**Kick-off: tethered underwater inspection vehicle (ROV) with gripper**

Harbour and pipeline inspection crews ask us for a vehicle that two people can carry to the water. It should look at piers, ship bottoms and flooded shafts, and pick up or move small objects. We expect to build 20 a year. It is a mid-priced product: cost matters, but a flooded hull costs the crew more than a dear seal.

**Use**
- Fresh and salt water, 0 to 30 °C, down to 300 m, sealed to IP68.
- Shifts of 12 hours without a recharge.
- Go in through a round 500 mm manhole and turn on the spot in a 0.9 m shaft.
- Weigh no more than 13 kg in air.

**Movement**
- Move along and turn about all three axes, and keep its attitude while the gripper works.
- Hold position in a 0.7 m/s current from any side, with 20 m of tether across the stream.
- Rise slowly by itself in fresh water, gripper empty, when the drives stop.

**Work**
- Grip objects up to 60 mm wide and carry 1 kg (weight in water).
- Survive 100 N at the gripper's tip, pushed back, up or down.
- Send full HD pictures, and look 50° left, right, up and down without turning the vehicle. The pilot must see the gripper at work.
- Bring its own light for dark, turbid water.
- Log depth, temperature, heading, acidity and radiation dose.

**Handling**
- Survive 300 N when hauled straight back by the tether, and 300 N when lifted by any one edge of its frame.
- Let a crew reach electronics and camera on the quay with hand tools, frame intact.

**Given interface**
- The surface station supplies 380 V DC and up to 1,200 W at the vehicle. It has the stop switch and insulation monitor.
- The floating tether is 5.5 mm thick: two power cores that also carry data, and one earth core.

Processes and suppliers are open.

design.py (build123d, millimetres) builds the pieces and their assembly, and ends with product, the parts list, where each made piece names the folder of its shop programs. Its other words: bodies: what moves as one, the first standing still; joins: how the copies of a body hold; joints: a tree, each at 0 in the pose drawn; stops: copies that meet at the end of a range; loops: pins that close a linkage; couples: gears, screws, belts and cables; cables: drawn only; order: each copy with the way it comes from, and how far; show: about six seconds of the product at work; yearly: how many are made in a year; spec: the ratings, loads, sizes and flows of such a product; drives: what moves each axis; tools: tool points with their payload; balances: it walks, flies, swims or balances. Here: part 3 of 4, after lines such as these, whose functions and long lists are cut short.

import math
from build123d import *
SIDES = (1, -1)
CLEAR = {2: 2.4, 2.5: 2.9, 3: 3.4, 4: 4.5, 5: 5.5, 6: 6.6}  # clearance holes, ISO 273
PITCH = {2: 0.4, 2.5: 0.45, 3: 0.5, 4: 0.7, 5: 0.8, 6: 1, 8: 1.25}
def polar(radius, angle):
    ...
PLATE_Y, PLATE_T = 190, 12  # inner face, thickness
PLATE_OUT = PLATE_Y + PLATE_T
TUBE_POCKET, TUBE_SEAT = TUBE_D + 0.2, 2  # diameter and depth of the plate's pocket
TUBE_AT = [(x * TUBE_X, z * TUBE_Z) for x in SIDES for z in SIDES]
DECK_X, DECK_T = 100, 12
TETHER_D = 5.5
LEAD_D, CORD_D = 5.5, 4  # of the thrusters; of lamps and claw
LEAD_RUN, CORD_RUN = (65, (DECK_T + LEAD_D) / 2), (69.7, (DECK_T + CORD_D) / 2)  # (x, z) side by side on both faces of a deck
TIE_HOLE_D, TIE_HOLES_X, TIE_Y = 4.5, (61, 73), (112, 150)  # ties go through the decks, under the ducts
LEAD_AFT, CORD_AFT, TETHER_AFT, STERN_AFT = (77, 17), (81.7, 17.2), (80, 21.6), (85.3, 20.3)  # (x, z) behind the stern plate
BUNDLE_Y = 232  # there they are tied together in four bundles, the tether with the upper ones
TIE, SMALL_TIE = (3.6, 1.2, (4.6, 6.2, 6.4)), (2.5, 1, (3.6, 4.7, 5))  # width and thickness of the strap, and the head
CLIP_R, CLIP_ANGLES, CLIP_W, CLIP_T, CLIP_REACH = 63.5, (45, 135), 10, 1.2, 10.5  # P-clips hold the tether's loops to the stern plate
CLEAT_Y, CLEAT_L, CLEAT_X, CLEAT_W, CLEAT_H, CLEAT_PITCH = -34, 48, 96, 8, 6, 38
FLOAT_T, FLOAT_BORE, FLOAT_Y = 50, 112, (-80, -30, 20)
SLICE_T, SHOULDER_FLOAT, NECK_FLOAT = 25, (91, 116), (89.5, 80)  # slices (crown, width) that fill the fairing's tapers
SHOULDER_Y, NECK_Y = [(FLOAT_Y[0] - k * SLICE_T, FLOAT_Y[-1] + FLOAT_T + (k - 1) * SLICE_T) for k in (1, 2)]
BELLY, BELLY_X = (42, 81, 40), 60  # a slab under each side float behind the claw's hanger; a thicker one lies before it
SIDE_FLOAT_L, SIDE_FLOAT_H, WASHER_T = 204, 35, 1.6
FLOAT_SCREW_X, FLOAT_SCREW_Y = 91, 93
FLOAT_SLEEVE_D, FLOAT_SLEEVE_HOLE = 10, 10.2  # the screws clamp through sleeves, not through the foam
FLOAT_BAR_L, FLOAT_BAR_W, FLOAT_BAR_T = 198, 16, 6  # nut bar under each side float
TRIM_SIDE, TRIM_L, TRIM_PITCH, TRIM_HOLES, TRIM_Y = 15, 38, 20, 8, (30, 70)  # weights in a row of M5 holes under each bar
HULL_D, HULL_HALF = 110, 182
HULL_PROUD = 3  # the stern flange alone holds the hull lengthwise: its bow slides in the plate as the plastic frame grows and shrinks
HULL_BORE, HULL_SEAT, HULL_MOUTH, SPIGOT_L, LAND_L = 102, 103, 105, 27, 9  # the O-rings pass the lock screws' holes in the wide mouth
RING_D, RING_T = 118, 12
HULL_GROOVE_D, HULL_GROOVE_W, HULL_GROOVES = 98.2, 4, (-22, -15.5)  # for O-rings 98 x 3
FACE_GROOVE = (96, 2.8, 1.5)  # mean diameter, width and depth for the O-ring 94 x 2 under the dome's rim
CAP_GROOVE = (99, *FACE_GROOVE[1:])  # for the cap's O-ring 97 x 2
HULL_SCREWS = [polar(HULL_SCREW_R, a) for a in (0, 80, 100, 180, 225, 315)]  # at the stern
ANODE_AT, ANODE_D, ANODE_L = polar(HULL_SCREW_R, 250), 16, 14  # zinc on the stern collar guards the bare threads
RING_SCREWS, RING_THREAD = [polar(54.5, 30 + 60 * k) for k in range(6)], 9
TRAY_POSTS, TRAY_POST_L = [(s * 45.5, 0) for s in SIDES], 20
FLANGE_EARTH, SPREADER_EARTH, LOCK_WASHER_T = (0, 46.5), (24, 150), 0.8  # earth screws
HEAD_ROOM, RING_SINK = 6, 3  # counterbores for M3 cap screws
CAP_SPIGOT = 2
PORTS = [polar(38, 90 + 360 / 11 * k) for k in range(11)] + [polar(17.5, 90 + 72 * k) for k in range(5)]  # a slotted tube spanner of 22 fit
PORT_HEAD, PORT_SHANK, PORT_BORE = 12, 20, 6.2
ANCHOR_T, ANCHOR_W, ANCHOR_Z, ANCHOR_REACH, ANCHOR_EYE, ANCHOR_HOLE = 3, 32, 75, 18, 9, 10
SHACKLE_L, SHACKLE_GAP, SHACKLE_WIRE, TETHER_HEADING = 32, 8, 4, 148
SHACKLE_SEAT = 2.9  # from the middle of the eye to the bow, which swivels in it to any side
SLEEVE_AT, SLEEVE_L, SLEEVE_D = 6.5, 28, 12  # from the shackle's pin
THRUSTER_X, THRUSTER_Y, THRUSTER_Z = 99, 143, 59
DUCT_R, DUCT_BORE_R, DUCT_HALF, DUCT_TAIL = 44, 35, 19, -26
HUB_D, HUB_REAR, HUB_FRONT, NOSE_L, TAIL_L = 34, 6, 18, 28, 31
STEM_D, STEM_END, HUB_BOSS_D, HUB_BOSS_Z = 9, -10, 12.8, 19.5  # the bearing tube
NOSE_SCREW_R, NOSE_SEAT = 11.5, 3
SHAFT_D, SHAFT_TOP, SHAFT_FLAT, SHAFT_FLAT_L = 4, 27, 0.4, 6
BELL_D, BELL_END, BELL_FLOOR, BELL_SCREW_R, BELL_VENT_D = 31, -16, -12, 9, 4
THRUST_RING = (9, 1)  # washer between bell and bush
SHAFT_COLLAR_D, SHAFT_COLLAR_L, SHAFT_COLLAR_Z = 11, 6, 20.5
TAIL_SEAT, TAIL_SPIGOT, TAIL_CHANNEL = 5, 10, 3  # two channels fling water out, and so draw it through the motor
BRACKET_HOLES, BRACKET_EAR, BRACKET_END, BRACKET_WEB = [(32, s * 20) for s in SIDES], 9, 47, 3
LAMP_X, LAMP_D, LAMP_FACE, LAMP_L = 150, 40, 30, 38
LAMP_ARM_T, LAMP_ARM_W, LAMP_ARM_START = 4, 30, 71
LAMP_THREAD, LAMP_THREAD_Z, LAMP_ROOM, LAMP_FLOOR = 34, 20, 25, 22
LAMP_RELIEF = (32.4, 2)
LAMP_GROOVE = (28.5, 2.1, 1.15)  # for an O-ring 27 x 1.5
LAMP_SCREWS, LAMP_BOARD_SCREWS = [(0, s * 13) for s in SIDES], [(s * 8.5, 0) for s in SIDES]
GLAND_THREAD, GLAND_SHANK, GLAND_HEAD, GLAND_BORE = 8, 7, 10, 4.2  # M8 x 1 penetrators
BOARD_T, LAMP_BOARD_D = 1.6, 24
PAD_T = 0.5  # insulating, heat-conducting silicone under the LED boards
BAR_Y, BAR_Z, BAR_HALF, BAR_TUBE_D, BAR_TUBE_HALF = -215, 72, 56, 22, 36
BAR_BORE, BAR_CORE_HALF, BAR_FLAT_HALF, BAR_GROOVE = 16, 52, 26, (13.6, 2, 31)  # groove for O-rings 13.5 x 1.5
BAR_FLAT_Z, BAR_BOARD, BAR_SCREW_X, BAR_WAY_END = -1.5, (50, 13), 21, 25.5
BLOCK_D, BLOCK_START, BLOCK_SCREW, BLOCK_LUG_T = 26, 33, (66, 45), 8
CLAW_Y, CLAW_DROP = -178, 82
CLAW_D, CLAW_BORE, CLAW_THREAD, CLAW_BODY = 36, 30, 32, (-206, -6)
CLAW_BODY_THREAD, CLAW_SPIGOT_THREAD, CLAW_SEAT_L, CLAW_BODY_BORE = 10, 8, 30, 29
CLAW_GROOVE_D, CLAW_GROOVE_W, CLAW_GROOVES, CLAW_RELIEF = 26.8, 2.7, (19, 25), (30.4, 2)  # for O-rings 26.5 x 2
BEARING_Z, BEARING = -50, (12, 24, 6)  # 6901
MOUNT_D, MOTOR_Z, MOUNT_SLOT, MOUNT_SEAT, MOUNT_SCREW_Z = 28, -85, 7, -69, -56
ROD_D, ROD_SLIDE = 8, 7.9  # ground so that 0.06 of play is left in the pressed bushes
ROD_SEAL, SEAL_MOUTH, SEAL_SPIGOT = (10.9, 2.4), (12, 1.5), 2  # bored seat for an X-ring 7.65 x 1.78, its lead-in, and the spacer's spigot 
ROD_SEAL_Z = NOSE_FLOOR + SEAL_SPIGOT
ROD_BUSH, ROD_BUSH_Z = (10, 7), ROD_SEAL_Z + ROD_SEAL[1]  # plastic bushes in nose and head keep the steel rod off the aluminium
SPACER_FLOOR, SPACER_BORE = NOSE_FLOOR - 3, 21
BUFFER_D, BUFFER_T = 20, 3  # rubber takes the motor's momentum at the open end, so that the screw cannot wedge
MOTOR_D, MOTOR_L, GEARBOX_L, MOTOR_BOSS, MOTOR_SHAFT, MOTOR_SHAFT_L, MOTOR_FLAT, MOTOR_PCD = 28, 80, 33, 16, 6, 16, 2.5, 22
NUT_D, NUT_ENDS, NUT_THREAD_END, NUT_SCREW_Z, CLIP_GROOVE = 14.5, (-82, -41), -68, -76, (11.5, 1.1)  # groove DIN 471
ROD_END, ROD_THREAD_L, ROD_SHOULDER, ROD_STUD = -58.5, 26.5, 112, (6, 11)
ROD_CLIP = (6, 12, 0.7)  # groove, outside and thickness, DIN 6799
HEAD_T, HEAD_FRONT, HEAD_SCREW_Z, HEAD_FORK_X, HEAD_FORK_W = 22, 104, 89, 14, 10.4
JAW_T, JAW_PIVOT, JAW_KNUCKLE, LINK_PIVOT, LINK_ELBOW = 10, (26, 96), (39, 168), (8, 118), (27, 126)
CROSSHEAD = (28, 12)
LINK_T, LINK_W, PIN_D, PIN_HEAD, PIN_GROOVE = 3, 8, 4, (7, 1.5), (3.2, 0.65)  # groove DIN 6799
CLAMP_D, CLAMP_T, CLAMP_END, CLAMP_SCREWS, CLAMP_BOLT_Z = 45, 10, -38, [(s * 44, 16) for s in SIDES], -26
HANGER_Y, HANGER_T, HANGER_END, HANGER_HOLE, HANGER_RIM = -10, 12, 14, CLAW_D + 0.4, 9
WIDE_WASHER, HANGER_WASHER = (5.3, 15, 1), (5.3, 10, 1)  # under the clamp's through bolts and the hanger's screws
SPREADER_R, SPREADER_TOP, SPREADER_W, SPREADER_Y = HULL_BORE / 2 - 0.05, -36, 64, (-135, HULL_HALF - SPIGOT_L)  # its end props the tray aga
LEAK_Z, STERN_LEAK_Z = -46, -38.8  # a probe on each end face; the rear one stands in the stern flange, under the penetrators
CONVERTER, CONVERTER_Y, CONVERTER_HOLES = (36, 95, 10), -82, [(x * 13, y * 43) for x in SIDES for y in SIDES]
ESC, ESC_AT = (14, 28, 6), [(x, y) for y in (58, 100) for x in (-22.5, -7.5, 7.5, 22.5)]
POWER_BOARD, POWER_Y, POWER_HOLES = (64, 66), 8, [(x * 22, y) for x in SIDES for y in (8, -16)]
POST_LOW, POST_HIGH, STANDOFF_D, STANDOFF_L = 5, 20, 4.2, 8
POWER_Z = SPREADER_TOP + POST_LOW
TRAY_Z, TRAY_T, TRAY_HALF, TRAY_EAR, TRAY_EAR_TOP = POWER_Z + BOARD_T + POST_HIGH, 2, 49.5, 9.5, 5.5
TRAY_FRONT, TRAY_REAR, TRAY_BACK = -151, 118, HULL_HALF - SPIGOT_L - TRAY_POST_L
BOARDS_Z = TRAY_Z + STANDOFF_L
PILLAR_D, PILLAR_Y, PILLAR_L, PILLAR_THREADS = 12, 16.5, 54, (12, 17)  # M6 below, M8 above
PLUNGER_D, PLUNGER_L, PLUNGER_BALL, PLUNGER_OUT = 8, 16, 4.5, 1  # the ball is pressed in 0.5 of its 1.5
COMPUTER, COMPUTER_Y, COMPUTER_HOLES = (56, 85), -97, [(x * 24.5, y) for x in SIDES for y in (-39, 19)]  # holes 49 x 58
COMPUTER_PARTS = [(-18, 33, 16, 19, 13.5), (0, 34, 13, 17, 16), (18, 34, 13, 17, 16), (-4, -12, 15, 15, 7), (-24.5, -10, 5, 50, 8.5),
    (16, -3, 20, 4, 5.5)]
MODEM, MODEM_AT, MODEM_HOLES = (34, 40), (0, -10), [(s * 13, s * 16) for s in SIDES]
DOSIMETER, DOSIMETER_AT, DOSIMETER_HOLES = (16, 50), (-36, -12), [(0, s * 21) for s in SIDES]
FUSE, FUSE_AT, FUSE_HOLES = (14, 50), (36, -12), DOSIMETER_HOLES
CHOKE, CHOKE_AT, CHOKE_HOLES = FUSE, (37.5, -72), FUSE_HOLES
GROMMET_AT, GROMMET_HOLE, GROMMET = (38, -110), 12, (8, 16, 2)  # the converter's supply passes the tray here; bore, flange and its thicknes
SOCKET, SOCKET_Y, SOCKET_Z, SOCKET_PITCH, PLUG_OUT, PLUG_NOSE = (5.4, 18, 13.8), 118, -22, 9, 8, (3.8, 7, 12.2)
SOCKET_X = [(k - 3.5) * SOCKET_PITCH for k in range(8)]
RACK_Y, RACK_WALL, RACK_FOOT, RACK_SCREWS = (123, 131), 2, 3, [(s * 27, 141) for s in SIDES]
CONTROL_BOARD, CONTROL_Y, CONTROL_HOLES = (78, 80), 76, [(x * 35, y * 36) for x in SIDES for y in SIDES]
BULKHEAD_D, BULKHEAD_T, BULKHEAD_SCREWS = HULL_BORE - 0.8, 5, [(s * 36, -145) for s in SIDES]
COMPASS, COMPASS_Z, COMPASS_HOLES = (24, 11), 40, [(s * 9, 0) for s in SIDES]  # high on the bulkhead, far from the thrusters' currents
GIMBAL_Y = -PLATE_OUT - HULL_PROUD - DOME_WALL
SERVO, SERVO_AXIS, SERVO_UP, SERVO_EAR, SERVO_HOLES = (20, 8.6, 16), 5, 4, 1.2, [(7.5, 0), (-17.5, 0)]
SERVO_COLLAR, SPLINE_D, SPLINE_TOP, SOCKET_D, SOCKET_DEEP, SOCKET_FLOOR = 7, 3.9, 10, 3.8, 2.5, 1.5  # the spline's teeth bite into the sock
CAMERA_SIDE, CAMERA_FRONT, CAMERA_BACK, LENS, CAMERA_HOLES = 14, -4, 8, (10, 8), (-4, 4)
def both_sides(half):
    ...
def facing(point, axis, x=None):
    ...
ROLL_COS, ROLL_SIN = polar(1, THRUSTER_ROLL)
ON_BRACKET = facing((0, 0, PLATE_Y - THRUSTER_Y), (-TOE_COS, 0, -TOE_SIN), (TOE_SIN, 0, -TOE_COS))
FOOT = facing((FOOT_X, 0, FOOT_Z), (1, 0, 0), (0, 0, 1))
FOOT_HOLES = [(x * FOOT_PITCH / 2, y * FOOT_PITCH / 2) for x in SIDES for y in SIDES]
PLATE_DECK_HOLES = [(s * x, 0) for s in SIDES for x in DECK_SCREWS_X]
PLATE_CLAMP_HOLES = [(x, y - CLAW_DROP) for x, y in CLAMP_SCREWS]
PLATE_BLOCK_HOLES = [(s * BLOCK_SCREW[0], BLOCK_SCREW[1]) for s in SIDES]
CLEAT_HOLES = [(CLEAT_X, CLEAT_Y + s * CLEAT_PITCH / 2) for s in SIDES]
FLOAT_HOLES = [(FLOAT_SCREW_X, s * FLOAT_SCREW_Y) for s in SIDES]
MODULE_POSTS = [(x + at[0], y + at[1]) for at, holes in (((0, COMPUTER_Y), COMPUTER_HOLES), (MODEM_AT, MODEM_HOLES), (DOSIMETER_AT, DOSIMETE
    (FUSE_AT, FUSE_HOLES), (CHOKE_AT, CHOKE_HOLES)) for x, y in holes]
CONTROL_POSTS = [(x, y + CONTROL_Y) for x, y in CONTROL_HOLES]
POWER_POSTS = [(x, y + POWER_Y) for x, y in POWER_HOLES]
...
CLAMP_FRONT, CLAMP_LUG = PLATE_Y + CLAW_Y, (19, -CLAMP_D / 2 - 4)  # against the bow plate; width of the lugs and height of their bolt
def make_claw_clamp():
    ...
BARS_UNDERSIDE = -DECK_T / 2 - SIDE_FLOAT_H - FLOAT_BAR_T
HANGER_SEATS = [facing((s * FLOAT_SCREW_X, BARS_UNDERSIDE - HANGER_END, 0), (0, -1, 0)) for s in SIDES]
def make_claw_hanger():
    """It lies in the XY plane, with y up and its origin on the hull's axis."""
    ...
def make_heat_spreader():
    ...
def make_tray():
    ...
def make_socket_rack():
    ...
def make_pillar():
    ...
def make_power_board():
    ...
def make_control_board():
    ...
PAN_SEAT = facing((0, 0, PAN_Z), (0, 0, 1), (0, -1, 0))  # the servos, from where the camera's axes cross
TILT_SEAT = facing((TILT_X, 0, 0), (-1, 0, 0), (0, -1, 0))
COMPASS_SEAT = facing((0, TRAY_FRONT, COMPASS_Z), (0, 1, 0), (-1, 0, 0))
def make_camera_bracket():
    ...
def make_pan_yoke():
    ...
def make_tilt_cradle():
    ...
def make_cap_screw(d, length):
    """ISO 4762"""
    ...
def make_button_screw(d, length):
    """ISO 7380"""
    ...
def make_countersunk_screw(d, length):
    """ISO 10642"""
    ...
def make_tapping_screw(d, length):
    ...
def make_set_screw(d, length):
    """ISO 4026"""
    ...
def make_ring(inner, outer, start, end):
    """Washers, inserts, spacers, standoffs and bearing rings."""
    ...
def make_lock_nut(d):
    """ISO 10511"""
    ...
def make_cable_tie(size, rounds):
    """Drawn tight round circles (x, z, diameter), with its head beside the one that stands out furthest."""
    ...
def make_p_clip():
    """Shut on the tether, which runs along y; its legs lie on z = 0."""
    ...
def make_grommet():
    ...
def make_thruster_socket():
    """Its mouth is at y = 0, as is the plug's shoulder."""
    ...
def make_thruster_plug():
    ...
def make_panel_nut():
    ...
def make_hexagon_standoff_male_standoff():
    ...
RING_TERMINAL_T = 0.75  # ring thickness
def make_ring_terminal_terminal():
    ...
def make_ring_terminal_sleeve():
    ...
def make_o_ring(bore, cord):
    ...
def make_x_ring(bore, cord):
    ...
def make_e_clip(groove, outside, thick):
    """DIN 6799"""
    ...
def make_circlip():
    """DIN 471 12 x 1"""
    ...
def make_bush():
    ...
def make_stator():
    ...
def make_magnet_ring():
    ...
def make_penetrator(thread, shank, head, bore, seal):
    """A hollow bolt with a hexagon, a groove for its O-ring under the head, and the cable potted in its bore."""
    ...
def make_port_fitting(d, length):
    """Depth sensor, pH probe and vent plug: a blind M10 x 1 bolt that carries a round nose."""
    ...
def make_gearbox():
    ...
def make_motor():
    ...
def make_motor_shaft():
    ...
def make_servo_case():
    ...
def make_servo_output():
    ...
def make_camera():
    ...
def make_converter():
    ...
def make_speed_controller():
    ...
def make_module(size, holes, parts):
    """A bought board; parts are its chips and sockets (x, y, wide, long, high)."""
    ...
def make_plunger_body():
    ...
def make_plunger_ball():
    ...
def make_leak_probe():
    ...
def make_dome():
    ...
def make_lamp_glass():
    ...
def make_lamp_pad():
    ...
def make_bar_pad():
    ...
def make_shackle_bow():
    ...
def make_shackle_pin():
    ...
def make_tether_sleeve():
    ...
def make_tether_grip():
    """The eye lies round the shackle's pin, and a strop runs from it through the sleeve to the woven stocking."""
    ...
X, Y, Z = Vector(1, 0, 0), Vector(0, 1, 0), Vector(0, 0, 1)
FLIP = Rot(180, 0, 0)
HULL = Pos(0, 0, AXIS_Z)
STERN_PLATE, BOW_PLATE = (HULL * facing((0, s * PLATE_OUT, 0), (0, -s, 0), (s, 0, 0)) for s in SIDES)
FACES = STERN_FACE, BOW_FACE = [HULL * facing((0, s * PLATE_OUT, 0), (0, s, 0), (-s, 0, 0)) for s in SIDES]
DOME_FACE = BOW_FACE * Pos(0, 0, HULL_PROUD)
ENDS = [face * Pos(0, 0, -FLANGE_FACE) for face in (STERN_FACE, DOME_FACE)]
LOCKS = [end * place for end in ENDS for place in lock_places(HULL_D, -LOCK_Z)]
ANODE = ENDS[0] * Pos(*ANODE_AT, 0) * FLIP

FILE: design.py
TRIMS = [HULL * Pos(s * FLOAT_SCREW_X, y, BARS_UNDERSIDE) * FLIP for s in SIDES for y in TRIM_Y]
BELLY_Y, CHEST_Y = [HANGER_Y + s * (HANGER_T / 2 + 1 + BELLY[1] / 2) for s in SIDES]
TUBE_ENDS = [HULL * facing((x, s * PLATE_Y, z), (0, s, 0)) for s in SIDES for x, z in TUBE_AT]
BOTH_DECKS = [HULL, HULL * Rot(0, 0, 180)]
PORT_SEATS = [STERN_FACE * Pos(x, y, RING_T) for x, y in PORTS]
VENT_PORT, DEPTH_PORT, PH_PORT, TETHER_PORT, BAR_PORT, CLAW_PORT, LAMP_PORTS = 0, 1, 10, 11, 12, 15, (2, 9)
THRUSTER_PORTS = (13, 5, 3, 4, 14, 6, 8, 7)
CABLE_PORTS = [k for k in range(len(PORTS)) if k not in (VENT_PORT, DEPTH_PORT, PH_PORT)]
CORNERS = [(x, y, z) for x in SIDES for y in SIDES for z in SIDES]
BRACKETS = [HULL * facing((x * THRUSTER_X, y * PLATE_Y, z * THRUSTER_Z), (0, -y, 0), (x * ROLL_SIN, 0, -z * ROLL_COS)) for x, y, z in CORNERS]
THRUSTERS = [bracket * ON_BRACKET for bracket in BRACKETS]
BASES = [at * Rot(0, 0, 0 if y > 0 else -90 * x * z) for at, (x, y, z) in zip(THRUSTERS, CORNERS)]  # stern leads leave aft, bow leads toward the hull
RIGHT_HANDED = [x * y * z > 0 for x, y, z in CORNERS]
TAIL = Pos(0, 0, -DUCT_HALF) * FLIP
ARMS = [HULL * facing((0, -PLATE_OUT, 0), -Y, (s, 0, 0)) for s in SIDES]
LAMPS = [arm * Pos(LAMP_X, 0, LAMP_ARM_T) for arm in ARMS]
BAR = HULL * facing((0, BAR_Y, BAR_Z), -Y, X)
CLAW = HULL * facing((0, CLAW_Y, -CLAW_DROP), -Y, X)
CLAW_REAR = CLAW * Pos(0, 0, CLAW_BODY[0]) * FLIP
MOTOR = CLAW * Pos(0, 0, MOTOR_Z)
CLAW_PLAN = HULL * Pos(0, CLAW_Y, -CLAW_DROP) * Rot(0, 0, 180)
JAWS = [CLAW_PLAN, CLAW_PLAN * Rot(0, 180, 0)]  # left, right
LINK_Z = JAW_T / 2 + 0.1

JAW_PINS = [CLAW_PLAN * Pos(x, y, HEAD_T / 2) for x, y in both_sides([JAW_PIVOT])]
LINK_PINS = [CLAW_PLAN * Pos(x, y, LINK_Z + LINK_T) for x, y in both_sides([LINK_PIVOT]) + both_sides([JAW_KNUCKLE])]
GLANDS = [*[lamp * FLIP for lamp in LAMPS], CLAW_REAR * Pos(0, 0, CLAW_CAP_T), BAR * BAR_GLAND]
CLAW_TUBE = CLAW * Pos(0, 0, CLAW_BODY[1])
HANGER = HULL * facing((0, HANGER_Y, 0), -Y, X)
CLAMP_OUTER = [BOW_FACE * Pos(x, y, 0) for x, y in PLATE_CLAMP_HOLES]
CLAMP_INNER = [CLAW * Pos(x, y, CLAMP_FRONT - CLAMP_T) * FLIP for x, y in CLAMP_SCREWS]
PLUNGER = HULL * Pos(0, PILLAR_Y, HULL_BORE / 2 - PLUNGER_OUT)
GIMBAL = HULL * Pos(0, GIMBAL_Y, 0)
SERVOS = [GIMBAL * PAN_SEAT, GIMBAL * TILT_SEAT]
EARTHS = [HULL * facing((FLANGE_EARTH[0], SPREADER_Y[1], FLANGE_EARTH[1]), -Y, -Z), HULL * Pos(*SPREADER_EARTH, SPREADER_TOP) * Rot(0, 0, 180)]
ANCHOR = HULL * Pos(0, PLATE_OUT + ANCHOR_REACH, ANCHOR_Z - ANCHOR_T / 2) * Rot(0, 0, TETHER_HEADING)
GRIP = ANCHOR * Pos(SHACKLE_SEAT + SHACKLE_L, 0, 0)
SHACKLE = GRIP * Rot(0, 0, 180)
SOCKET_MOUTHS = [HULL * Pos(x, SOCKET_Y + SOCKET[1], SOCKET_Z) for x in SOCKET_X]
CLIPS = [STERN_FACE * Rot(0, 0, angle) * Pos(CLIP_R, 0, 0) for angle in CLIP_ANGLES]
DECK_TIES = [at * Pos(0, s * y, 0) for at, s in zip(BOTH_DECKS, SIDES) for y in (-TIE_Y[0], *TIE_Y)]
DECK_BUNDLE = [(x, s * z, d) for s in SIDES for (x, z), d in ((LEAD_RUN, LEAD_D), (CORD_RUN, CORD_D))]
DECK_WEB = [(x, s * DECK_T / 2, 1) for x in (LEAD_RUN[0] - (LEAD_D - 1) / 2, CORD_RUN[0] + (CORD_D - 1) / 2) for s in SIDES]  # its corners between the holes
BUNDLE_TIES = [at * Pos(0, s * BUNDLE_Y, 0) for at, s in zip(BOTH_DECKS, SIDES)]
UPPER_BUNDLE = [(*LEAD_AFT, LEAD_D), (*CORD_AFT, CORD_D), (*STERN_AFT, LEAD_D), (*TETHER_AFT, TETHER_D)]
LOWER_BUNDLE = [(x, -z, d) for x, z, d in UPPER_BUNDLE[:-1]]

if __name__ == "__main__":
    corner_tube, tube_plug, deck, cleat = make_corner_tube(), make_tube_plug(), make_deck(), make_cleat()
    top_float, shoulder_float, neck_float, side_float = make_top_float(), make_shoulder_float(), make_neck_float(), make_side_float()
    belly_float, float_bar, trim_weight, lamp_pad, leak_probe = make_belly_float(), make_float_bar(), make_trim_weight(), make_lamp_pad(), make_leak_probe()
    duct, base, nose, tail, bracket = make_duct(), make_thruster_base(), make_nose_cone(), make_tail_cone(), make_thruster_bracket()
    right_propeller, left_propeller, bell, shaft, collar = make_right_propeller(), make_left_propeller(), make_rotor_bell(), make_rotor_shaft(), make_shaft_collar()
    stator, magnets, bush, thrust_washer = make_stator(), make_magnet_ring(), make_bush(), make_ring(4.3, THRUST_RING[0], 0, THRUST_RING[1])
    housing, bezel, lamp_arm, lamp_board, glass = make_lamp_housing(), make_lamp_bezel(), make_lamp_arm(), make_lamp_board(), make_lamp_glass()
    jaw, link, jaw_pin, link_pin, e_clip = make_jaw(), make_link(), make_jaw_pin(), make_link_pin(), make_e_clip(PIN_GROOVE[0], 7, 0.6)
    penetrator, gland, port_nut = make_penetrator(10, PORT_SHANK, PORT_HEAD, PORT_BORE, 11), make_penetrator(GLAND_THREAD, GLAND_SHANK, GLAND_HEAD, GLAND_BORE,
        9), make_panel_nut()
    hull_seal, port_seal, gland_seal = make_o_ring(98, 3), make_o_ring(11, 1.5), make_o_ring(9, 1.5)
    rod_bush = make_ring(ROD_D, ROD_BUSH[0] + 0.04, 0, ROD_BUSH[1])
    lamp_seal, bar_seal, claw_seal = make_o_ring(27, 1.5), make_o_ring(13.5, 1.5), make_o_ring(26.5, 2)
    servo_case, servo_output, esc, tray_post = make_servo_case(), make_servo_output(), make_speed_controller(), make_hexagon_standoff_male_standoff()
    insert_3, insert_4, wide_washer = make_ring(3, 4, -6, 0), make_ring(4, 5, -8, 0), make_ring(*WIDE_WASHER[:2], 0, WIDE_WASHER[2])
    lead_tie = make_cable_tie(SMALL_TIE, SADDLE_BUNDLE)
    deck_tie, upper_tie, lower_tie = (make_cable_tie(TIE, bundle) for bundle in (DECK_BUNDLE, UPPER_BUNDLE, LOWER_BUNDLE))
    chest_float, p_clip, thruster_socket, thruster_plug = make_chest_float(), make_p_clip(), make_thruster_socket(), make_thruster_plug()
    short_spacer, long_spacer, float_sleeve = make_ring(3.2, 6, 0, POST_LOW), make_ring(3.2, 6, 0, POST_HIGH), make_ring(6.4, FLOAT_SLEEVE_D, 0, SIDE_FLOAT_H)
    board_standoff, module_standoff = (make_ring(d, STANDOFF_D, 0, STANDOFF_L) for d in (3, 2.5))
    lock_washer, earth_ring, earth_sleeve = make_ring(3.2, 6, 0, LOCK_WASHER_T), make_ring_terminal_terminal(), make_ring_terminal_sleeve()
    m2x6, m2x5, m25x6, m25x12, m3x8, m3x10 = (make_cap_screw(*size) for size in ((2, 6), (2, 5), (2.5, 6), (2.5, 12), (3, 8), (3, 10)))
    m3x16, m3x20, m3x35, m6x55 = (make_cap_screw(*size) for size in ((3, 16), (3, 20), (3, 35), (6, 55)))
    b3x6, b3x8, b3x10, b4x16, b4x20 = (make_button_screw(*size) for size in ((3, 6), (3, 8), (3, 10), (4, 16), (4, 20)))
    b4x25, b5x20, b5x35, b6x10, b6x20 = (make_button_screw(*size) for size in ((4, 25), (5, 20), (5, 35), (6, 10), (6, 20)))
    t22x65, t22x95, t29x95, t29x16 = (make_tapping_screw(*size) for size in ((2.2, 6.5), (2.2, 9.5), (2.9, 9.5), (2.9, 16)))
    t42x13, t42x32, lock_nut, lock_nut_5 = make_tapping_screw(4.2, 13), make_tapping_screw(4.2, 32), make_lock_nut(4), make_lock_nut(5)
    sunk_screw, set_screw = make_countersunk_screw(3, 6), make_set_screw(3, 4)
    washer, hanger_washer = make_ring(6.4, 12, 0, WASHER_T), make_ring(*HANGER_WASHER[:2], 0, HANGER_WASHER[2])
    assembly = Compound(children=[
        BOW_PLATE * make_bow_plate(),  # Bow plate-1
        STERN_PLATE * make_stern_plate(),  # Stern plate-1
        *[HULL * facing((x, 0, z), Y) * corner_tube for x, z in TUBE_AT],  # Corner tube
        *[at * Pos(0, 0, TUBE_SEAT) * FLIP * tube_plug for at in TUBE_ENDS],  # Tube plug
        *[at * Pos(0, 0, PLATE_T) * washer for at in TUBE_ENDS],  # Tube washer
        *[at * Pos(0, 0, PLATE_T + WASHER_T) * b6x20 for at in TUBE_ENDS],  # Tube screw
        *[at * deck for at in BOTH_DECKS],  # Deck
        *[at * Pos(x, y, out) * t42x32 for at, out in zip(FACES, (0, LAMP_ARM_T)) for x, y in PLATE_DECK_HOLES],  # Deck screw
        HULL * make_fairing(),  # Fairing-1
        *[HULL * facing((0, y, 0), Y, -X) * top_float for y in FLOAT_Y],  # Top float
        *[HULL * facing((0, y, 0), Y, -X) * shoulder_float for y in SHOULDER_Y],  # Shoulder float
        *[HULL * facing((0, y, 0), Y, -X) * neck_float for y in NECK_Y],  # Neck float
        HULL * facing((0, NECK_Y[0] - FLOAT_T, 0), Y, -X) * make_bow_float(),  # Bow float-1
        HULL * facing((0, NECK_Y[1] + SLICE_T, 0), Y, -X) * make_stern_float(),  # Stern float-1
        *[HULL * Pos(s * CLEAT_X, CLEAT_Y, DECK_T / 2) * cleat for s in SIDES],  # Cleat
        *[HULL * Pos(s * x, y, DECK_T / 2 + CLEAT_H) * t29x16 for s in SIDES for x, y in CLEAT_HOLES],  # Cleat screw
        *[at * side_float for at in BOTH_DECKS],  # Side float
        *[HULL * Pos(s * BELLY_X, BELLY_Y, -DECK_T / 2 - SIDE_FLOAT_H - BELLY[2]) * belly_float for s in SIDES],  # Belly float
        *[HULL * Pos(s * BELLY_X, CHEST_Y, -DECK_T / 2 - SIDE_FLOAT_H - FLOAT_T) * chest_float for s in SIDES],  # Chest float
        *[at * Pos(x, y, -DECK_T / 2 - SIDE_FLOAT_H) * float_sleeve for at in BOTH_DECKS for x, y in FLOAT_HOLES],  # Float sleeve
        *[at * Pos(FLOAT_SCREW_X, 0, -DECK_T / 2 - SIDE_FLOAT_H - FLOAT_BAR_T / 2) * float_bar for at in BOTH_DECKS],  # Float bar
        *[at * Pos(x, y, DECK_T / 2) * washer for at in BOTH_DECKS for x, y in FLOAT_HOLES],  # Float washer
        *[at * Pos(x, y, DECK_T / 2 + WASHER_T) * m6x55 for at in BOTH_DECKS for x, y in FLOAT_HOLES],  # Float screw
        *[at * trim_weight for at in TRIMS],  # Trim weight
        *[at * Pos(0, 0, TRIM_SIDE) * b5x20 for at in TRIMS],  # Trim screw
        STERN_FACE * make_tether_bracket(),  # Tether bracket-1
        SHACKLE * make_shackle_bow(),  # Shackle bow-1
        SHACKLE * Pos(0, 0, SHACKLE_GAP / 2 + SHACKLE_WIRE) * make_shackle_pin(),  # Shackle pin-1
        GRIP * make_tether_grip(),  # Tether grip-1
        GRIP * facing((SLEEVE_AT, 0, 0), X) * make_tether_sleeve(),  # Tether sleeve-1
        *[at * p_clip for at in CLIPS],  # Tether clip
        *[at * Pos(CLIP_REACH, 0, 2 * CLIP_T) * t42x13 for at in CLIPS],  # Clip screw
        *[at * upper_tie for at in BUNDLE_TIES],  # Upper tie
        *[at * lower_tie for at in BUNDLE_TIES],  # Lower tie
        *[at * deck_tie for at in DECK_TIES],  # Deck tie
        HULL * Pos(0, -TIE_Y[1], 0) * make_cable_tie(TIE, DECK_BUNDLE[1::2] + DECK_WEB),  # Right lamp tie-1
        BOTH_DECKS[1] * Pos(0, TIE_Y[1], 0) * make_cable_tie(TIE, DECK_BUNDLE[1:2] + DECK_WEB),  # Left lamp tie-1
        HULL * Pos(0, -HULL_PROUD / 2, 0) * Rot(90, 0, 0) * make_hull_tube(),  # Hull tube-1
        ENDS[0] * make_stern_flange(),  # Stern flange-1
        ENDS[1] * make_bow_flange(),  # Bow flange-1
        *[end * Pos(0, 0, z) * hull_seal for end in ENDS for z in HULL_GROOVES],  # Hull seal
        DOME_FACE * Pos(0, 0, -FACE_GROOVE[2] / 2) * make_o_ring(94, 2),  # Face seal-1
        STERN_FACE * Pos(0, 0, -CAP_GROOVE[2] / 2) * make_o_ring(97, 2),  # Cap seal-1
        *[STERN_FACE * Pos(x, y, ANCHOR_T * (y > 1)) * b4x20 for x, y in HULL_SCREWS],  # Hull screw
        *[at * lock_washer for at in LOCKS],  # Lock washer
        *[at * Pos(0, 0, LOCK_WASHER_T) * b3x8 for at in LOCKS],  # Lock screw
        ANODE * make_ring(CLEAR[4], ANODE_D, 0, ANODE_L),  # Anode-1
        ANODE * Pos(0, 0, ANODE_L) * b4x20,  # Anode screw-1
        DOME_FACE * make_dome(),  # Dome-1
        DOME_FACE * make_dome_ring(),  # Dome ring-1
        STERN_FACE * make_stern_cap(),  # Stern cap-1
        *[face * Pos(x, y, RING_T - RING_SINK) * m3x16 for face in (STERN_FACE, DOME_FACE) for x, y in RING_SCREWS],  # Ring screw
        *[PORT_SEATS[k] * penetrator for k in CABLE_PORTS],  # Penetrator
        PORT_SEATS[VENT_PORT] * make_port_fitting(13, 20),  # Vent plug-1
        PORT_SEATS[DEPTH_PORT] * make_port_fitting(11, 15),  # Depth sensor-1
        PORT_SEATS[PH_PORT] * make_port_fitting(12, 26),  # PH probe-1
        *[at * Pos(0, 0, 0.58) * port_seal for at in PORT_SEATS],  # Port seal
        *[at * Pos(0, 0, -RING_T - CAP_SPIGOT) * FLIP * port_nut for at in PORT_SEATS],  # Port nut
        *[at * duct for at in THRUSTERS],  # Duct
        *[at * base for at in BASES],  # Thruster base
        *[at * stator for at in BASES],  # Stator
        *[at * SADDLE * lead_tie for at in BASES],  # Lead tie
        *[at * seat * bush for at in THRUSTERS for seat in (Pos(0, 0, HUB_BOSS_Z), Pos(0, 0, STEM_END) * FLIP)],  # Bush
        *[at * bell for at in THRUSTERS],  # Rotor bell
        *[at * magnets for at in THRUSTERS],  # Magnet ring
        *[at * shaft for at in THRUSTERS],  # Rotor shaft
        *[at * Pos(0, 0, BELL_FLOOR) * thrust_washer for at in THRUSTERS],  # Thrust washer
        *[at * Pos(0, 0, SHAFT_COLLAR_Z) * collar for at in THRUSTERS],  # Shaft collar
        *[at * facing((SHAFT_D / 2 - SHAFT_FLAT + 4, 0, SHAFT_COLLAR_Z + SHAFT_COLLAR_L / 2), X) * set_screw for at in THRUSTERS],  # Collar screw
        *[at * right_propeller for at, right in zip(THRUSTERS, RIGHT_HANDED) if right],  # Right propeller
        *[at * left_propeller for at, right in zip(THRUSTERS, RIGHT_HANDED) if not right],  # Left propeller
        *[at * TAIL * tail for at in THRUSTERS],  # Tail cone
        *[at * TAIL * Pos(x, y, TAIL_SEAT) * m25x12 for at in THRUSTERS for x, y in BELL_SCREWS],  # Propeller screw
        *[at * Pos(0, 0, HUB_FRONT) * nose for at in BASES],  # Nose cone
        *[at * Pos(x, y, HUB_FRONT + NOSE_SEAT) * t22x95 for at in BASES for x, y in NOSE_SCREWS],  # Nose screw
        *[at * seat * t22x95 for at in THRUSTERS for seat in ARM_SCREWS],  # Arm screw
        *[at * FOOT * Pos(x, y, 0) * insert_3 for at in THRUSTERS for x, y in FOOT_HOLES],  # Foot insert
        *[at * FOOT * Pos(x, y, BRACKET_WEB) * m3x8 for at in THRUSTERS for x, y in FOOT_HOLES],  # Foot screw
        *[at * bracket for at in BRACKETS],  # Thruster bracket
        *[at * Pos(x, y, 0) * FLIP * insert_4 for at in BRACKETS for x, y in BRACKET_HOLES],  # Bracket insert
        *[at * Pos(x, y, -PLATE_T) * FLIP * b4x20 for at in BRACKETS for x, y in BRACKET_HOLES],  # Bracket screw
        *[at * lamp_arm for at in ARMS],  # Lamp arm
        *[at * housing for at in LAMPS],  # Lamp housing
        *[at * Pos(x, y, -LAMP_ARM_T) * FLIP * b3x10 for at in LAMPS for x, y in LAMP_SCREWS],  # Lamp screw
        *[at * Pos(0, 0, LAMP_FLOOR) * lamp_pad for at in LAMPS],  # Lamp pad
        *[at * Pos(0, 0, LAMP_FLOOR + PAD_T) * lamp_board for at in LAMPS],  # Lamp board
        *[at * Pos(x, y, LAMP_FLOOR + PAD_T + BOARD_T) * m2x6 for at in LAMPS for x, y in LAMP_BOARD_SCREWS],  # Lamp board screw
        *[at * Pos(0, 0, LAMP_FACE - LAMP_GROOVE[2] / 2) * lamp_seal for at in LAMPS],  # Lamp seal
        *[at * Pos(0, 0, LAMP_FACE) * glass for at in LAMPS],  # Lamp glass
        *[at * bezel for at in LAMPS],  # Lamp bezel
        *[at * gland for at in GLANDS],  # Gland
        *[at * Pos(0, 0, 0.58) * gland_seal for at in GLANDS],  # Gland seal
        BAR * make_bar_core(),  # Bar core-1
        BAR * Pos(0, 0, BAR_FLAT_Z) * make_bar_pad(),  # Bar pad-1
        BAR * Pos(0, 0, BAR_FLAT_Z + PAD_T) * make_bar_board(),  # Bar board-1
        *[BAR * Pos(x, y, BAR_FLAT_Z + PAD_T + BOARD_T) * m2x6 for x, y in BAR_SCREWS],  # Bar board screw
        *[BAR * facing((s * BAR_GROOVE[2], 0, 0), X) * bar_seal for s in SIDES],  # Bar seal
        BAR * Rot(0, 90, 0) * make_bar_tube(),  # Bar tube-1
        BAR * make_right_bar_block(),  # Right bar block-1
        BAR * make_left_bar_block(),  # Left bar block-1
        BAR * AIM_SCREW * b3x10,  # Aim screw-1
        *[BOW_FACE * Pos(x, y, BLOCK_LUG_T) * b4x25 for x, y in PLATE_BLOCK_HOLES],  # Block screw
        *[BOW_FACE * Pos(x, y, -PLATE_T) * FLIP * lock_nut for x, y in PLATE_BLOCK_HOLES],  # Block nut
        CLAW * make_claw_nose(),  # Claw nose-1
        CLAW_TUBE * make_claw_body(),  # Claw body-1
        CLAW_REAR * make_claw_cap(),  # Claw cap-1
        *[CLAW_TUBE * seat * b3x6 for seat in BODY_SCREW_HOLES],  # Claw cap screw
        *[end * Pos(0, 0, -z) * claw_seal for end in (CLAW_TUBE, CLAW_REAR) for z in CLAW_GROOVES],  # Claw seal
        CLAW * Pos(0, 0, ROD_SEAL_Z + ROD_SEAL[1] / 2) * make_x_ring(7.65, 1.78),  # Rod seal-1
        CLAW * make_seal_spacer(),  # Seal spacer-1
        CLAW * Pos(0, 0, SPACER_FLOOR) * make_ring(ROD_D + 0.5, BUFFER_D, -BUFFER_T, 0),  # Rod buffer-1
        *[CLAW * Pos(0, 0, z) * rod_bush for z in (ROD_BUSH_Z, HEAD_FRONT - ROD_BUSH[1])],  # Rod bush
        CLAW * Pos(0, 0, BEARING_Z) * make_ring(BEARING[0], 15.8, 0, BEARING[2]),  # Bearing inner ring-1
        CLAW * Pos(0, 0, BEARING_Z) * make_ring(16, BEARING[1], 0, BEARING[2]),  # Bearing outer ring-1
        CLAW * Pos(0, 0, BEARING_Z + BEARING[2]) * make_circlip(),  # Circlip-1
        CLAW * make_drive_nut(),  # Drive nut-1
        CLAW * facing((MOTOR_FLAT + 4, 0, NUT_SCREW_Z), X) * set_screw,  # Nut screw-1
        CLAW * make_motor_mount(),  # Motor mount-1
        *[CLAW * seat * sunk_screw for seat in MOUNT_SCREWS],  # Mount screw
        MOTOR * make_gearbox(),  # Gearbox-1
        MOTOR * make_motor(),  # Claw motor-1
        MOTOR * make_motor_shaft(),  # Motor shaft-1
        *[CLAW * Pos(x, y, MOUNT_SEAT) * m3x20 for x, y in MOTOR_SCREWS],  # Motor screw
        CLAW * make_claw_rod(),  # Claw rod-1
        CLAW * Pos(0, 0, ROD_CLIP_Z) * make_e_clip(*ROD_CLIP),  # Rod clip-1
        CLAW_PLAN * make_claw_head(),  # Claw head-1
        *[CLAW * seat * b3x10 for seat in GUIDE_SCREWS],  # Guide screw
        CLAW_PLAN * Pos(0, LINK_PIVOT[1], 0) * make_crosshead(),  # Crosshead-1
        *[at * jaw for at in JAWS],  # Jaw
        *[at * Pos(0, 0, z) * link for at in JAWS for z in (LINK_Z, -LINK_Z - LINK_T)],  # Link
        *[at * jaw_pin for at in JAW_PINS],  # Jaw pin
        *[at * link_pin for at in LINK_PINS],  # Link pin
        *[at * Pos(0, 0, -grip - 0.62) * e_clip for pins, grip in ((JAW_PINS, JAW_GRIP), (LINK_PINS, LINK_GRIP)) for at in pins],  # Pin clip
        CLAW * make_claw_clamp(),  # Claw clamp-1
        CLAW * NOSE_LOCK * b4x16,  # Nose lock screw-1
        *[at * wide_washer for at in CLAMP_OUTER + CLAMP_INNER],  # Clamp washer
        *[at * Pos(0, 0, WIDE_WASHER[2]) * b5x35 for at in CLAMP_OUTER],  # Clamp screw
        *[at * Pos(0, 0, WIDE_WASHER[2]) * lock_nut_5 for at in CLAMP_INNER],  # Clamp screw nut
        HANGER * make_claw_hanger(),  # Claw hanger-1
        *[HANGER * seat * hanger_washer for seat in HANGER_SEATS],  # Hanger washer
        *[HANGER * seat * Pos(0, 0, HANGER_WASHER[2]) * b5x20 for seat in HANGER_SEATS],  # Hanger screw
        CLAW * facing((CLAMP_LUG[0] / 2, CLAMP_LUG[1], CLAMP_BOLT_Z), X) * b4x25,  # Clamp bolt-1
        CLAW * facing((-CLAMP_LUG[0] / 2, CLAMP_LUG[1], CLAMP_BOLT_Z), -X) * lock_nut,  # Clamp nut-1
        HULL * make_heat_spreader(),  # Heat spreader-1
        HULL * Pos(0, CONVERTER_Y, SPREADER_TOP) * make_converter(),  # Converter-1
        *[HULL * Pos(x, y + CONVERTER_Y, SPREADER_TOP + 3) * m3x10 for x, y in CONVERTER_HOLES],  # Converter screw
        *[HULL * Pos(x, y, SPREADER_TOP) * esc for x, y in ESC_AT],  # Speed controller
        HULL * make_socket_rack(),  # Socket rack-1
        *[HULL * Pos(x, y, SPREADER_TOP + RACK_FOOT) * m3x8 for x, y in RACK_SCREWS],  # Rack screw
        *[at * thruster_socket for at in SOCKET_MOUTHS],  # Thruster socket
        *[at * thruster_plug for at in SOCKET_MOUTHS],  # Thruster plug
        *[HULL * facing((0, y, z), -s * Y, X) * leak_probe for s, y, z in zip(SIDES, SPREADER_Y, (LEAK_Z, STERN_LEAK_Z))],  # Leak probe
        *[at * lock_washer for at in EARTHS],  # Earth washer
        *[at * Pos(0, 0, LOCK_WASHER_T) * earth_ring for at in EARTHS],  # Earth ring
        *[at * Pos(0, 0, LOCK_WASHER_T) * earth_sleeve for at in EARTHS],  # Earth sleeve
        *[at * Pos(0, 0, LOCK_WASHER_T + RING_TERMINAL_T) * m3x8 for at in EARTHS],  # Earth screw
        HULL * Pos(0, POWER_Y, POWER_Z) * make_power_board(),  # Power board-1
        *[HULL * Pos(x, y, SPREADER_TOP) * short_spacer for x, y in POWER_POSTS],  # Short spacer
        *[HULL * Pos(x, y, POWER_Z + BOARD_T) * long_spacer for x, y in POWER_POSTS],  # Long spacer
        HULL * Pos(0, 0, TRAY_Z) * make_tray(),  # Tray-1

        HULL * Pos(*GROMMET_AT, TRAY_Z) * make_grommet(),  # Grommet-1
        HULL * Pos(0, PILLAR_Y, TRAY_Z + TRAY_T) * make_pillar(),  # Pillar-1
        HULL * Pos(0, PILLAR_Y, TRAY_Z) * FLIP * b6x10,  # Pillar screw-1
        PLUNGER * make_plunger_body(),  # Plunger body-1
        PLUNGER * make_plunger_ball(),  # Plunger ball-1
        *[HULL * Pos(x, y, TRAY_Z + TRAY_T) * m3x35 for x, y in POWER_POSTS],  # Stack screw
        *[HULL * facing((x, HULL_HALF - SPIGOT_L, z), -Y) * tray_post for x, z in TRAY_POSTS],  # Tray post
        *[HULL * facing((x, TRAY_BACK - TRAY_T, z), -Y) * b3x6 for x, z in TRAY_POSTS],  # Tray screw
        HULL * Pos(0, CONTROL_Y, BOARDS_Z) * make_control_board(),  # Control board-1
        *[HULL * Pos(x, y, TRAY_Z) * board_standoff for x, y in CONTROL_POSTS],  # Board standoff
        *[HULL * Pos(x, y, BOARDS_Z + BOARD_T) * m3x8 for x, y in CONTROL_POSTS],  # Board screw
        HULL * Pos(0, COMPUTER_Y, BOARDS_Z) * make_module(COMPUTER, COMPUTER_HOLES, COMPUTER_PARTS),  # Computer-1
        HULL * Pos(*MODEM_AT, BOARDS_Z) * make_module(MODEM, MODEM_HOLES, [(4, -13, 16, 13, 12), (-4, 2, 12, 12, 2), (10, 5, 9, 10, 9), (-11, 13, 6, 5, 6)]),  # Modem-1
        HULL * Pos(*DOSIMETER_AT, BOARDS_Z) * make_module(DOSIMETER, DOSIMETER_HOLES, [(-2, -3, 7, 26, 7), (2, 14, 8, 5, 6)]),  # Dosimeter-1
        HULL * Pos(*FUSE_AT, BOARDS_Z) * make_module(FUSE, FUSE_HOLES, [(0, 0, 11, 34, 12)]),  # Fuse holder-1
        HULL * Pos(*CHOKE_AT, BOARDS_Z) * make_module(CHOKE, CHOKE_HOLES, [(0, 0, 11, 34, 12)]),  # Line choke-1
        *[HULL * Pos(x, y, TRAY_Z) * module_standoff for x, y in MODULE_POSTS],  # Module standoff
        *[HULL * Pos(x, y, BOARDS_Z + BOARD_T) * m25x6 for x, y in MODULE_POSTS],  # Module screw
        HULL * make_camera_bracket(),  # Camera bracket-1
        *[HULL * Pos(x, y, TRAY_Z + TRAY_T) * t29x95 for x, y in BULKHEAD_SCREWS],  # Bulkhead screw
        HULL * COMPASS_SEAT * make_module(COMPASS, COMPASS_HOLES, [(0, 2, 3, 3, 1), (0, -3, 7, 4, 4)]),  # Compass-1
        *[HULL * COMPASS_SEAT * Pos(x, y, BOARD_T) * t22x65 for x, y in COMPASS_HOLES],  # Compass screw
        *[at * servo_case for at in SERVOS],  # Servo case
        *[at * servo_output for at in SERVOS],  # Servo output
        *[at * Pos(x, y, 0) * seat * t22x65 for at, seat in zip(SERVOS, (Pos(0, 0, SERVO_EAR), FLIP)) for x, y in SERVO_HOLES],  # Servo screw
        *[at * Pos(0, 0, SPLINE_TOP + SOCKET_FLOOR) * m2x5 for at in SERVOS],  # Spline screw
        GIMBAL * make_pan_yoke(),  # Pan yoke-1
        GIMBAL * make_tilt_cradle(),  # Tilt cradle-1
        GIMBAL * make_camera(),  # Camera-1
        *[GIMBAL * facing((x, CAMERA_BACK + 2, 0), Y) * m2x5 for x in CAMERA_HOLES],  # Camera screw
    ])


# ---------------------------------------------------------------- the product

ALU, STEEL, NYLON = "aluminium 6061-T6", "stainless steel 316", "PA12"
BLACK, BLACK_ALU, WHITE, ORANGE, YELLOW, BRIGHT = "black plastic", "black anodised", "#e6e6ee plastic", "#e8481c anodised", "#e4e000 paint", "stainless steel"


def made(name, material, finish, **more):
    return name, {"folder": name.lower().replace(" ", "_"), "material": material, "finish": finish, **more}


def bought(name, sold_as, material=STEEL, finish=BRIGHT, **more):
    return name, {"bought": sold_as, "material": material, "finish": finish, **more}


def seal(name, size):
    return bought(name, size, "rubber NBR", "black rubber")


def thread(male, d, start, end, pitch=None):
    ends = [[0, 0, v] if isinstance(v, (int, float)) else list(v) for v in (start, end)]
    return {"male": male, "d": d, "pitch": pitch or PITCH[d], "from": ends[0], "to": ends[1]}


PORT_THREAD = [thread(True, 10, 0, -PORT_SHANK, 1)]
GEAR_MOTOR = "planetary gear motor 28 mm, 12 V 1.6 A, 150 rpm, 0.6 N m"
OUTRUNNER = "frameless outrunner motor 2212, 550 KV, 12 V, 10.5 A, potted"
SERVO_NAME = "hobby servo sub-micro 4 g, 5 V, 180 deg, 0.07 N m"
TERMINAL = "crimp ring terminal M3, red, 0.5-1.5 mm2"
SHACKLE_NAME = "long D shackle 4 mm with socket pin, stainless A4"
GRIP_NAME = "woven aramid cable grip for 4 to 6 mm cable, offset eye with sleeve, 1.5 kN"
PLUNGER_NAME = "ball plunger M8 x 16, slot, stainless with POM ball, 15 to 30 N"
WET_BEARING = "carbon-filled PPS for use under water"  # it takes up under 0.1 % of water, and does not swell
PLUG_NAME = "keyed plug and socket, 3 crimp contacts at 4.2, 13 A"
PIECES = dict([
    made("Bow plate", "HDPE", WHITE), made("Stern plate", "HDPE", WHITE), made("Deck", "HDPE", WHITE),
    made("Corner tube", ALU, "#dcf000 paint"), made("Tube plug", ALU, "aluminium"),
    made("Fairing", NYLON, YELLOW), made("Cleat", NYLON, BLACK),
    # The floats are of rigid closed-cell PVC subsea foam, 250 kg/m3, rated for 300 m, with a crush point of 50 bar or more
    *[made(f"{name} float", "foam", "#e8dcb0 plastic") for name in ("Top", "Shoulder", "Neck", "Bow", "Stern")],
    *[made(f"{name} float", "foam", "#e8552c plastic") for name in ("Side", "Belly", "Chest")],
    made("Float bar", ALU, BLACK_ALU), made("Trim weight", STEEL, BRIGHT), made("Tether bracket", STEEL, BRIGHT),
    made("Hull tube", ALU, ORANGE), made("Stern flange", ALU, ORANGE), made("Bow flange", ALU, ORANGE),
    made("Dome ring", ALU, BLACK_ALU), made("Stern cap", ALU, BLACK_ALU),
    made("Duct", NYLON, BLACK), made("Thruster base", NYLON, BLACK), made("Nose cone", NYLON, BLACK), made("Tail cone", NYLON, BLACK),
    made("Thruster bracket", NYLON, BLACK),
    made("Right propeller", NYLON, "#9a9a96 plastic"), made("Left propeller", NYLON, "#9a9a96 plastic"),
    made("Rotor bell", "stainless steel 430", "black paint"), made("Rotor shaft", STEEL, BRIGHT), made("Shaft collar", STEEL, BRIGHT),
    made("Lamp arm", "aluminium 5052-H32", BLACK_ALU), made("Lamp board", "FR4", "white plastic"),
    made("Lamp housing", ALU, BLACK_ALU, threads=[thread(True, LAMP_THREAD, LAMP_THREAD_Z + LAMP_RELIEF[1], LAMP_FACE, 1)]),
    made("Lamp bezel", ALU, BLACK_ALU, threads=[thread(False, LAMP_THREAD, LAMP_THREAD_Z + 1, LAMP_FACE + 1, 1)]),
    made("Bar core", ALU, "aluminium"), made("Bar tube", "acrylic", "clear"), made("Bar board", "FR4", "white plastic"),
    made("Right bar block", NYLON, WHITE), made("Left bar block", NYLON, WHITE),
    made("Claw nose", ALU, "#55585c anodised", threads=[thread(True, CLAW_THREAD, CLAW_BODY[1] - CLAW_SPIGOT_THREAD, CLAW_BODY[1] - CLAW_RELIEF[1], 1)]),
    made("Claw body", ALU, BLACK_ALU, threads=[thread(False, CLAW_THREAD, 0, -CLAW_BODY_THREAD, 1)]), made("Claw cap", ALU, BLACK_ALU),
    made("Seal spacer", ALU, "aluminium"), made("Motor mount", ALU, "aluminium"),
    made("Drive nut", "phosphor bronze", "bronze", threads=[thread(False, ROD_D, NUT_ENDS[1], NUT_THREAD_END)]),
    made("Claw rod", STEEL, BRIGHT, threads=[thread(True, ROD_D, ROD_END, ROD_END + ROD_THREAD_L),
        thread(True, ROD_STUD[0], ROD_SHOULDER + ROD_RELIEF[1], ROD_SHOULDER + ROD_STUD[1])]),
    made("Claw head", ALU, BLACK_ALU), made("Crosshead", ALU, "aluminium",
        threads=[thread(False, ROD_STUD[0], (0, -CROSSHEAD[1] / 2, 0), (0, CROSSHEAD[1] / 2, 0))]),
    made("Jaw", "acetal (POM)", BLACK), made("Link", STEEL, BRIGHT), made("Jaw pin", STEEL, BRIGHT), made("Link pin", "phosphor bronze", "nickel"),
    made("Claw clamp", NYLON, BLACK), made("Claw hanger", "HDPE", WHITE),
    made("Heat spreader", ALU, "aluminium"), made("Tray", "aluminium 5052-H32", "aluminium"), made("Power board", "FR4", "green plastic"),
    made("Control board", "FR4", "green plastic"), made("Pillar", "acetal (POM)", BLACK), made("Socket rack", NYLON, BLACK),
    made("Camera bracket", NYLON, BLACK), made("Pan yoke", NYLON, "#6a6428 plastic"), made("Tilt cradle", NYLON, "#6a6428 plastic"),
    bought("Stator", OUTRUNNER, "copper on silicon steel", "copper", grams=26), bought("Magnet ring", OUTRUNNER, "neodymium, coated", "nickel", grams=12),
    bought("Bush", "flanged plain bush 4 x 5.5 x 6, flange 9.5, plastic", WET_BEARING, "dark grey plastic", grams=0.15),
    bought("Rod bush", "plain bush 8 x 10 x 7, plastic", WET_BEARING, "dark grey plastic", grams=0.3),
    bought("Rod buffer", "rubber washer 8.5 x 20 x 3, 90 Shore A", "rubber NBR", "black rubber", grams=1),
    bought("Plunger body", PLUNGER_NAME, grams=4.6, threads=[thread(True, PLUNGER_D, 0, -PLUNGER_L)]),
    bought("Plunger ball", PLUNGER_NAME, "acetal (POM)", "white plastic", grams=0.1),
    bought("Thrust washer", "thrust washer 4.3 x 9 x 1, bearing-grade PEEK", "PEEK filled with carbon fibre and graphite", BLACK, grams=0.07),
    bought("Gearbox", GEAR_MOTOR, "steel and zinc", "steel", grams=85.8,
        threads=[thread(False, 3, (*polar(MOTOR_PCD / 2, 90 * k), 0), (*polar(MOTOR_PCD / 2, 90 * k), -5)) for k in range(4)]),
    bought("Claw motor", GEAR_MOTOR, "zinc steel", "grey zinc steel", grams=105), bought("Motor shaft", GEAR_MOTOR, "steel C45", "steel", grams=5.3),
    bought("Bearing inner ring", "BEARING 6901"), bought("Bearing outer ring", "BEARING 6901"),
    bought("Circlip", "shaft circlip DIN 471 12 x 1, groove 11.5 x 1.1", "spring steel", "blackened steel", grams=0.5, flexible=True),
    bought("Pin clip", "DIN6799 3.2"), bought("Rod clip", "DIN6799 6"),
    bought("Servo case", SERVO_NAME, "pa6, glass-filled", BLACK, grams=3.7),
    bought("Servo output", SERVO_NAME, "brass", "brass", grams=0.5, threads=[thread(False, 2, SPLINE_TOP, SPLINE_TOP - 4.5)]),
    bought("Camera", "full HD USB camera module 14 x 14 with M8 lens, 5 V 1 W", "abs", "#4a4820 plastic", grams=6,
        threads=[thread(False, 2, (x, CAMERA_BACK, 0), (x, CAMERA_BACK - 4, 0)) for x in CAMERA_HOLES]),
    bought("Converter", "isolated DC converter 380 V to 12 V, 1200 W, with current and temperature limit", "aluminium", BLACK_ALU, grams=120),
    bought("Speed controller", "brushless speed controller 12 V 20 A, reversing, with adjustable current limit", "FR4", "blue plastic", grams=7),
    bought("Computer", "single-board computer 85 x 56, 5 V 5 W", "FR4", "green plastic", grams=46),
    bought("Modem", "power-line Ethernet modem with 400 V coupler, 5 V 2 W", "FR4", "blue plastic", grams=18),
    bought("Dosimeter", "Geiger counter module 5 V 0.1 W", "FR4", "green plastic", grams=10),
    bought("Compass", "three-axis compass module 24 x 11, I2C, 3.3 V", "FR4", "blue plastic", grams=1),
    bought("Fuse holder", "fuse holder with terminals and fuse 6.3 x 32, 500 V DC 5 A", "PBT-GF30 V0", BLACK, grams=12),
    bought("Line choke", "line filter module with terminals, two ferrite chokes 22 uH, 500 V DC 4 A", "FR4", BLACK, grams=22),
    bought("Grommet", "rubber grommet for a 12 mm hole, 12 x 8, 2 mm panel", "rubber", "black rubber", grams=0.95, flexible=True),
    *[bought(name, PLUG_NAME, "PA66 V0", "white plastic", grams=1.5) for name in ("Thruster socket", "Thruster plug")],
    bought("Lead tie", "cable tie 2.5 x 100, nylon, 80 N", "pa66", BLACK, grams=0.15, flexible=True),
    *[bought(f"{name} tie", "cable tie 3.6 x 140, nylon, 180 N", "pa66", BLACK, grams=0.45, flexible=True) for name in ("Deck", "Right lamp", "Left lamp", "Upper", "Lower")],
    bought("Tether clip", "nylon P-clip 5 mm, 10 wide, M4, black", "pa6", BLACK, grams=0.6, flexible=True),
    bought("Leak probe", "self-adhesive leak probe", "FR4", "blue plastic", grams=0.3),
    bought("Penetrator", "cable penetrator M10 x 1 for 4 to 6 mm cable, potted", ALU, "#b02018 anodised", grams=7, threads=PORT_THREAD),
    bought("Vent plug", "vent and vacuum plug M10 x 1", ALU, BLACK_ALU, grams=11, threads=PORT_THREAD),
    bought("Depth sensor", "pressure and temperature sensor 30 bar, M10 x 1, 3.3 V", ALU, "#b02018 anodised", grams=10, threads=PORT_THREAD),
    bought("PH probe", "pH probe 30 bar, M10 x 1, 3.3 V", "acetal (POM)", BLACK, grams=9, threads=PORT_THREAD),
    bought("Gland", "cable penetrator M8 x 1 for 4 mm cable, potted", ALU, BLACK_ALU, grams=3, threads=[thread(True, GLAND_THREAD, 0, -GLAND_SHANK, 1)]),
    bought("Port nut", "penetrator nut M10 x 1, 13 across flats, 3 thick, brass", "brass", "nickel", grams=1.9, threads=[thread(False, 10, 0, 3, 1)]),
    bought("Dome", "flanged optical dome port 90 x 5, flange 102, for 300 m", "acrylic", "clear", grams=87),
    *[bought(name, f"thermal pad {size} x 0.5, die-cut, insulating, 3 W/mK", "ceramic-filled silicone", "light grey rubber", grams=grams)
      for name, size, grams in (("Lamp pad", "24", 0.6), ("Bar pad", "50 x 13", 0.9))],
    bought("Anode", "zinc anode 16 x 14, hole 4.5", "zinc", "grey zinc", grams=18),
    bought("Lamp glass", "toughened glass window 32 x 5", "glass", "clear", grams=10),
    bought("Shackle bow", SHACKLE_NAME, grams=7.5, threads=[thread(False, SHACKLE_WIRE, -SHACKLE_GAP / 2, -SHACKLE_GAP / 2 - SHACKLE_WIRE)]),
    bought("Shackle pin", SHACKLE_NAME, grams=2.2, threads=[thread(True, SHACKLE_WIRE, -SHACKLE_GAP - SHACKLE_WIRE, -SHACKLE_GAP - 2 * SHACKLE_WIRE)]),
    bought("Tether grip", GRIP_NAME, "aramid cord", "yellow rubber", grams=3), bought("Tether sleeve", GRIP_NAME, "TPU", "#c8201c plastic", grams=3),
    seal("Hull seal", "ORING 98x3"), seal("Face seal", "ORING 94x2"), seal("Cap seal", "ORING 97x2"), seal("Port seal", "ORING 11x1.5"),
    seal("Gland seal", "ORING 9x1.5"),
    seal("Lamp seal", "ORING 27x1.5"), seal("Bar seal", "ORING 13.5x1.5"), seal("Claw seal", "ORING 26.5x2"), seal("Rod seal", "X-ring 7.65 x 1.78, NBR 70"),
    bought("Tray post", "male-female hexagon standoff M3 x 20 + 6, 5.5 across flats, brass", "brass", "brass", grams=4.45,
        threads=[thread(True, 3, -0.75, -6), thread(False, 3, TRAY_POST_L, TRAY_POST_L - 6)]),
    *[bought(name, f"round spacer {size}, nylon", "PA6", "white plastic") for name, size in
      (("Short spacer", "M3 x 5, bore 3.2, outside 6"), ("Long spacer", "M3 x 20, bore 3.2, outside 6"), ("Float sleeve", "M6 x 35, bore 6.4, outside 10"))],
    bought("Board standoff", "STANDOFF M3x8"), bought("Module standoff", "STANDOFF M2.5x8"),
    bought("Earth ring", TERMINAL, "copper, tinned", "tin", grams=0.42), bought("Earth sleeve", TERMINAL, "pvc", "red plastic", grams=0.08),
    *[bought(name, "serrated lock washer DIN 6798 A 3.2, stainless", grams=0.06) for name in ("Earth washer", "Lock washer")],
    *[bought(name, size, "brass", "brass") for name, size in (("Foot insert", "INSERT M3x6"), ("Bracket insert", "INSERT M4x8"))],
    bought("Clamp washer", "large washer ISO 7093 M5, 5.3 x 15 x 1, stainless", grams=1.2), bought("Hanger washer", "ISO7089 M5"),
    bought("Tube washer", "ISO7089 M6"), bought("Float washer", "ISO7089 M6", finish="black oxide stainless steel"),
    bought("Float screw", "ISO4762 M6x55", finish="black oxide stainless steel"),
    *[bought(name, size) for size, names in {
        "ISO4762 M2x5": ["Spline screw", "Camera screw"], "ISO4762 M2x6": ["Lamp board screw", "Bar board screw"], "ISO4762 M2.5x6": ["Module screw"],
            "ISO4762 M2.5x12": ["Propeller screw"],
        "ISO4762 M3x8": ["Foot screw", "Earth screw", "Rack screw", "Board screw"], "ISO4762 M3x10": ["Converter screw"], "ISO4762 M3x16": ["Ring screw"],
            "ISO4762 M3x20": ["Motor screw"], "ISO4762 M3x35": ["Stack screw"],
        "ISO7380 M3x6": ["Tray screw", "Claw cap screw"], "ISO7380 M3x8": ["Lock screw"], "ISO7380 M3x10": ["Lamp screw", "Guide screw", "Aim screw"],
        "ISO7380 M4x16": ["Nose lock screw"], "ISO7380 M4x20": ["Hull screw", "Bracket screw", "Anode screw"], "ISO7380 M6x10": ["Pillar screw"],
        "ISO7380 M4x25": ["Block screw", "Clamp bolt"], "ISO7380 M5x20": ["Hanger screw", "Trim screw"], "ISO7380 M5x35": ["Clamp screw"],
        "ISO7380 M6x20": ["Tube screw"], "ISO10642 M3x6": ["Mount screw"], "ISO10511 M5": ["Clamp screw nut"], "TAPPING 4.2x13": ["Clip screw"],
        "ISO4026 M3x4": ["Collar screw", "Nut screw"], "ISO10511 M4": ["Block nut", "Clamp nut"], "TAPPING 2.2x6.5": ["Servo screw", "Compass screw"],
            "TAPPING 2.2x9.5": ["Nose screw", "Arm screw"],
        "TAPPING 2.9x9.5": ["Bulkhead screw"], "TAPPING 2.9x16": ["Cleat screw"], "TAPPING 4.2x32": ["Deck screw"]}.items() for name in names],
])


def copies(piece, count, which=0):
    """The names of a piece's copies, in sets of count."""
    return [f"{piece}-{which * count + n + 1}" for n in range(count)]


def spot(place, point=(0, 0, 0)):
    return [round(v, 4) for v in Plane(place).from_local_coords(point)]


def way(place, direction=Z):
    return [round(v, 6) for v in Plane(place).from_local_coords(direction) - place.position]


def put(names, place=None, direction=Z, travel=40):
    step = {"put": [names] if isinstance(names, str) else names}
    return step if place is None else {**step, "from": way(place, direction), "travel": travel}
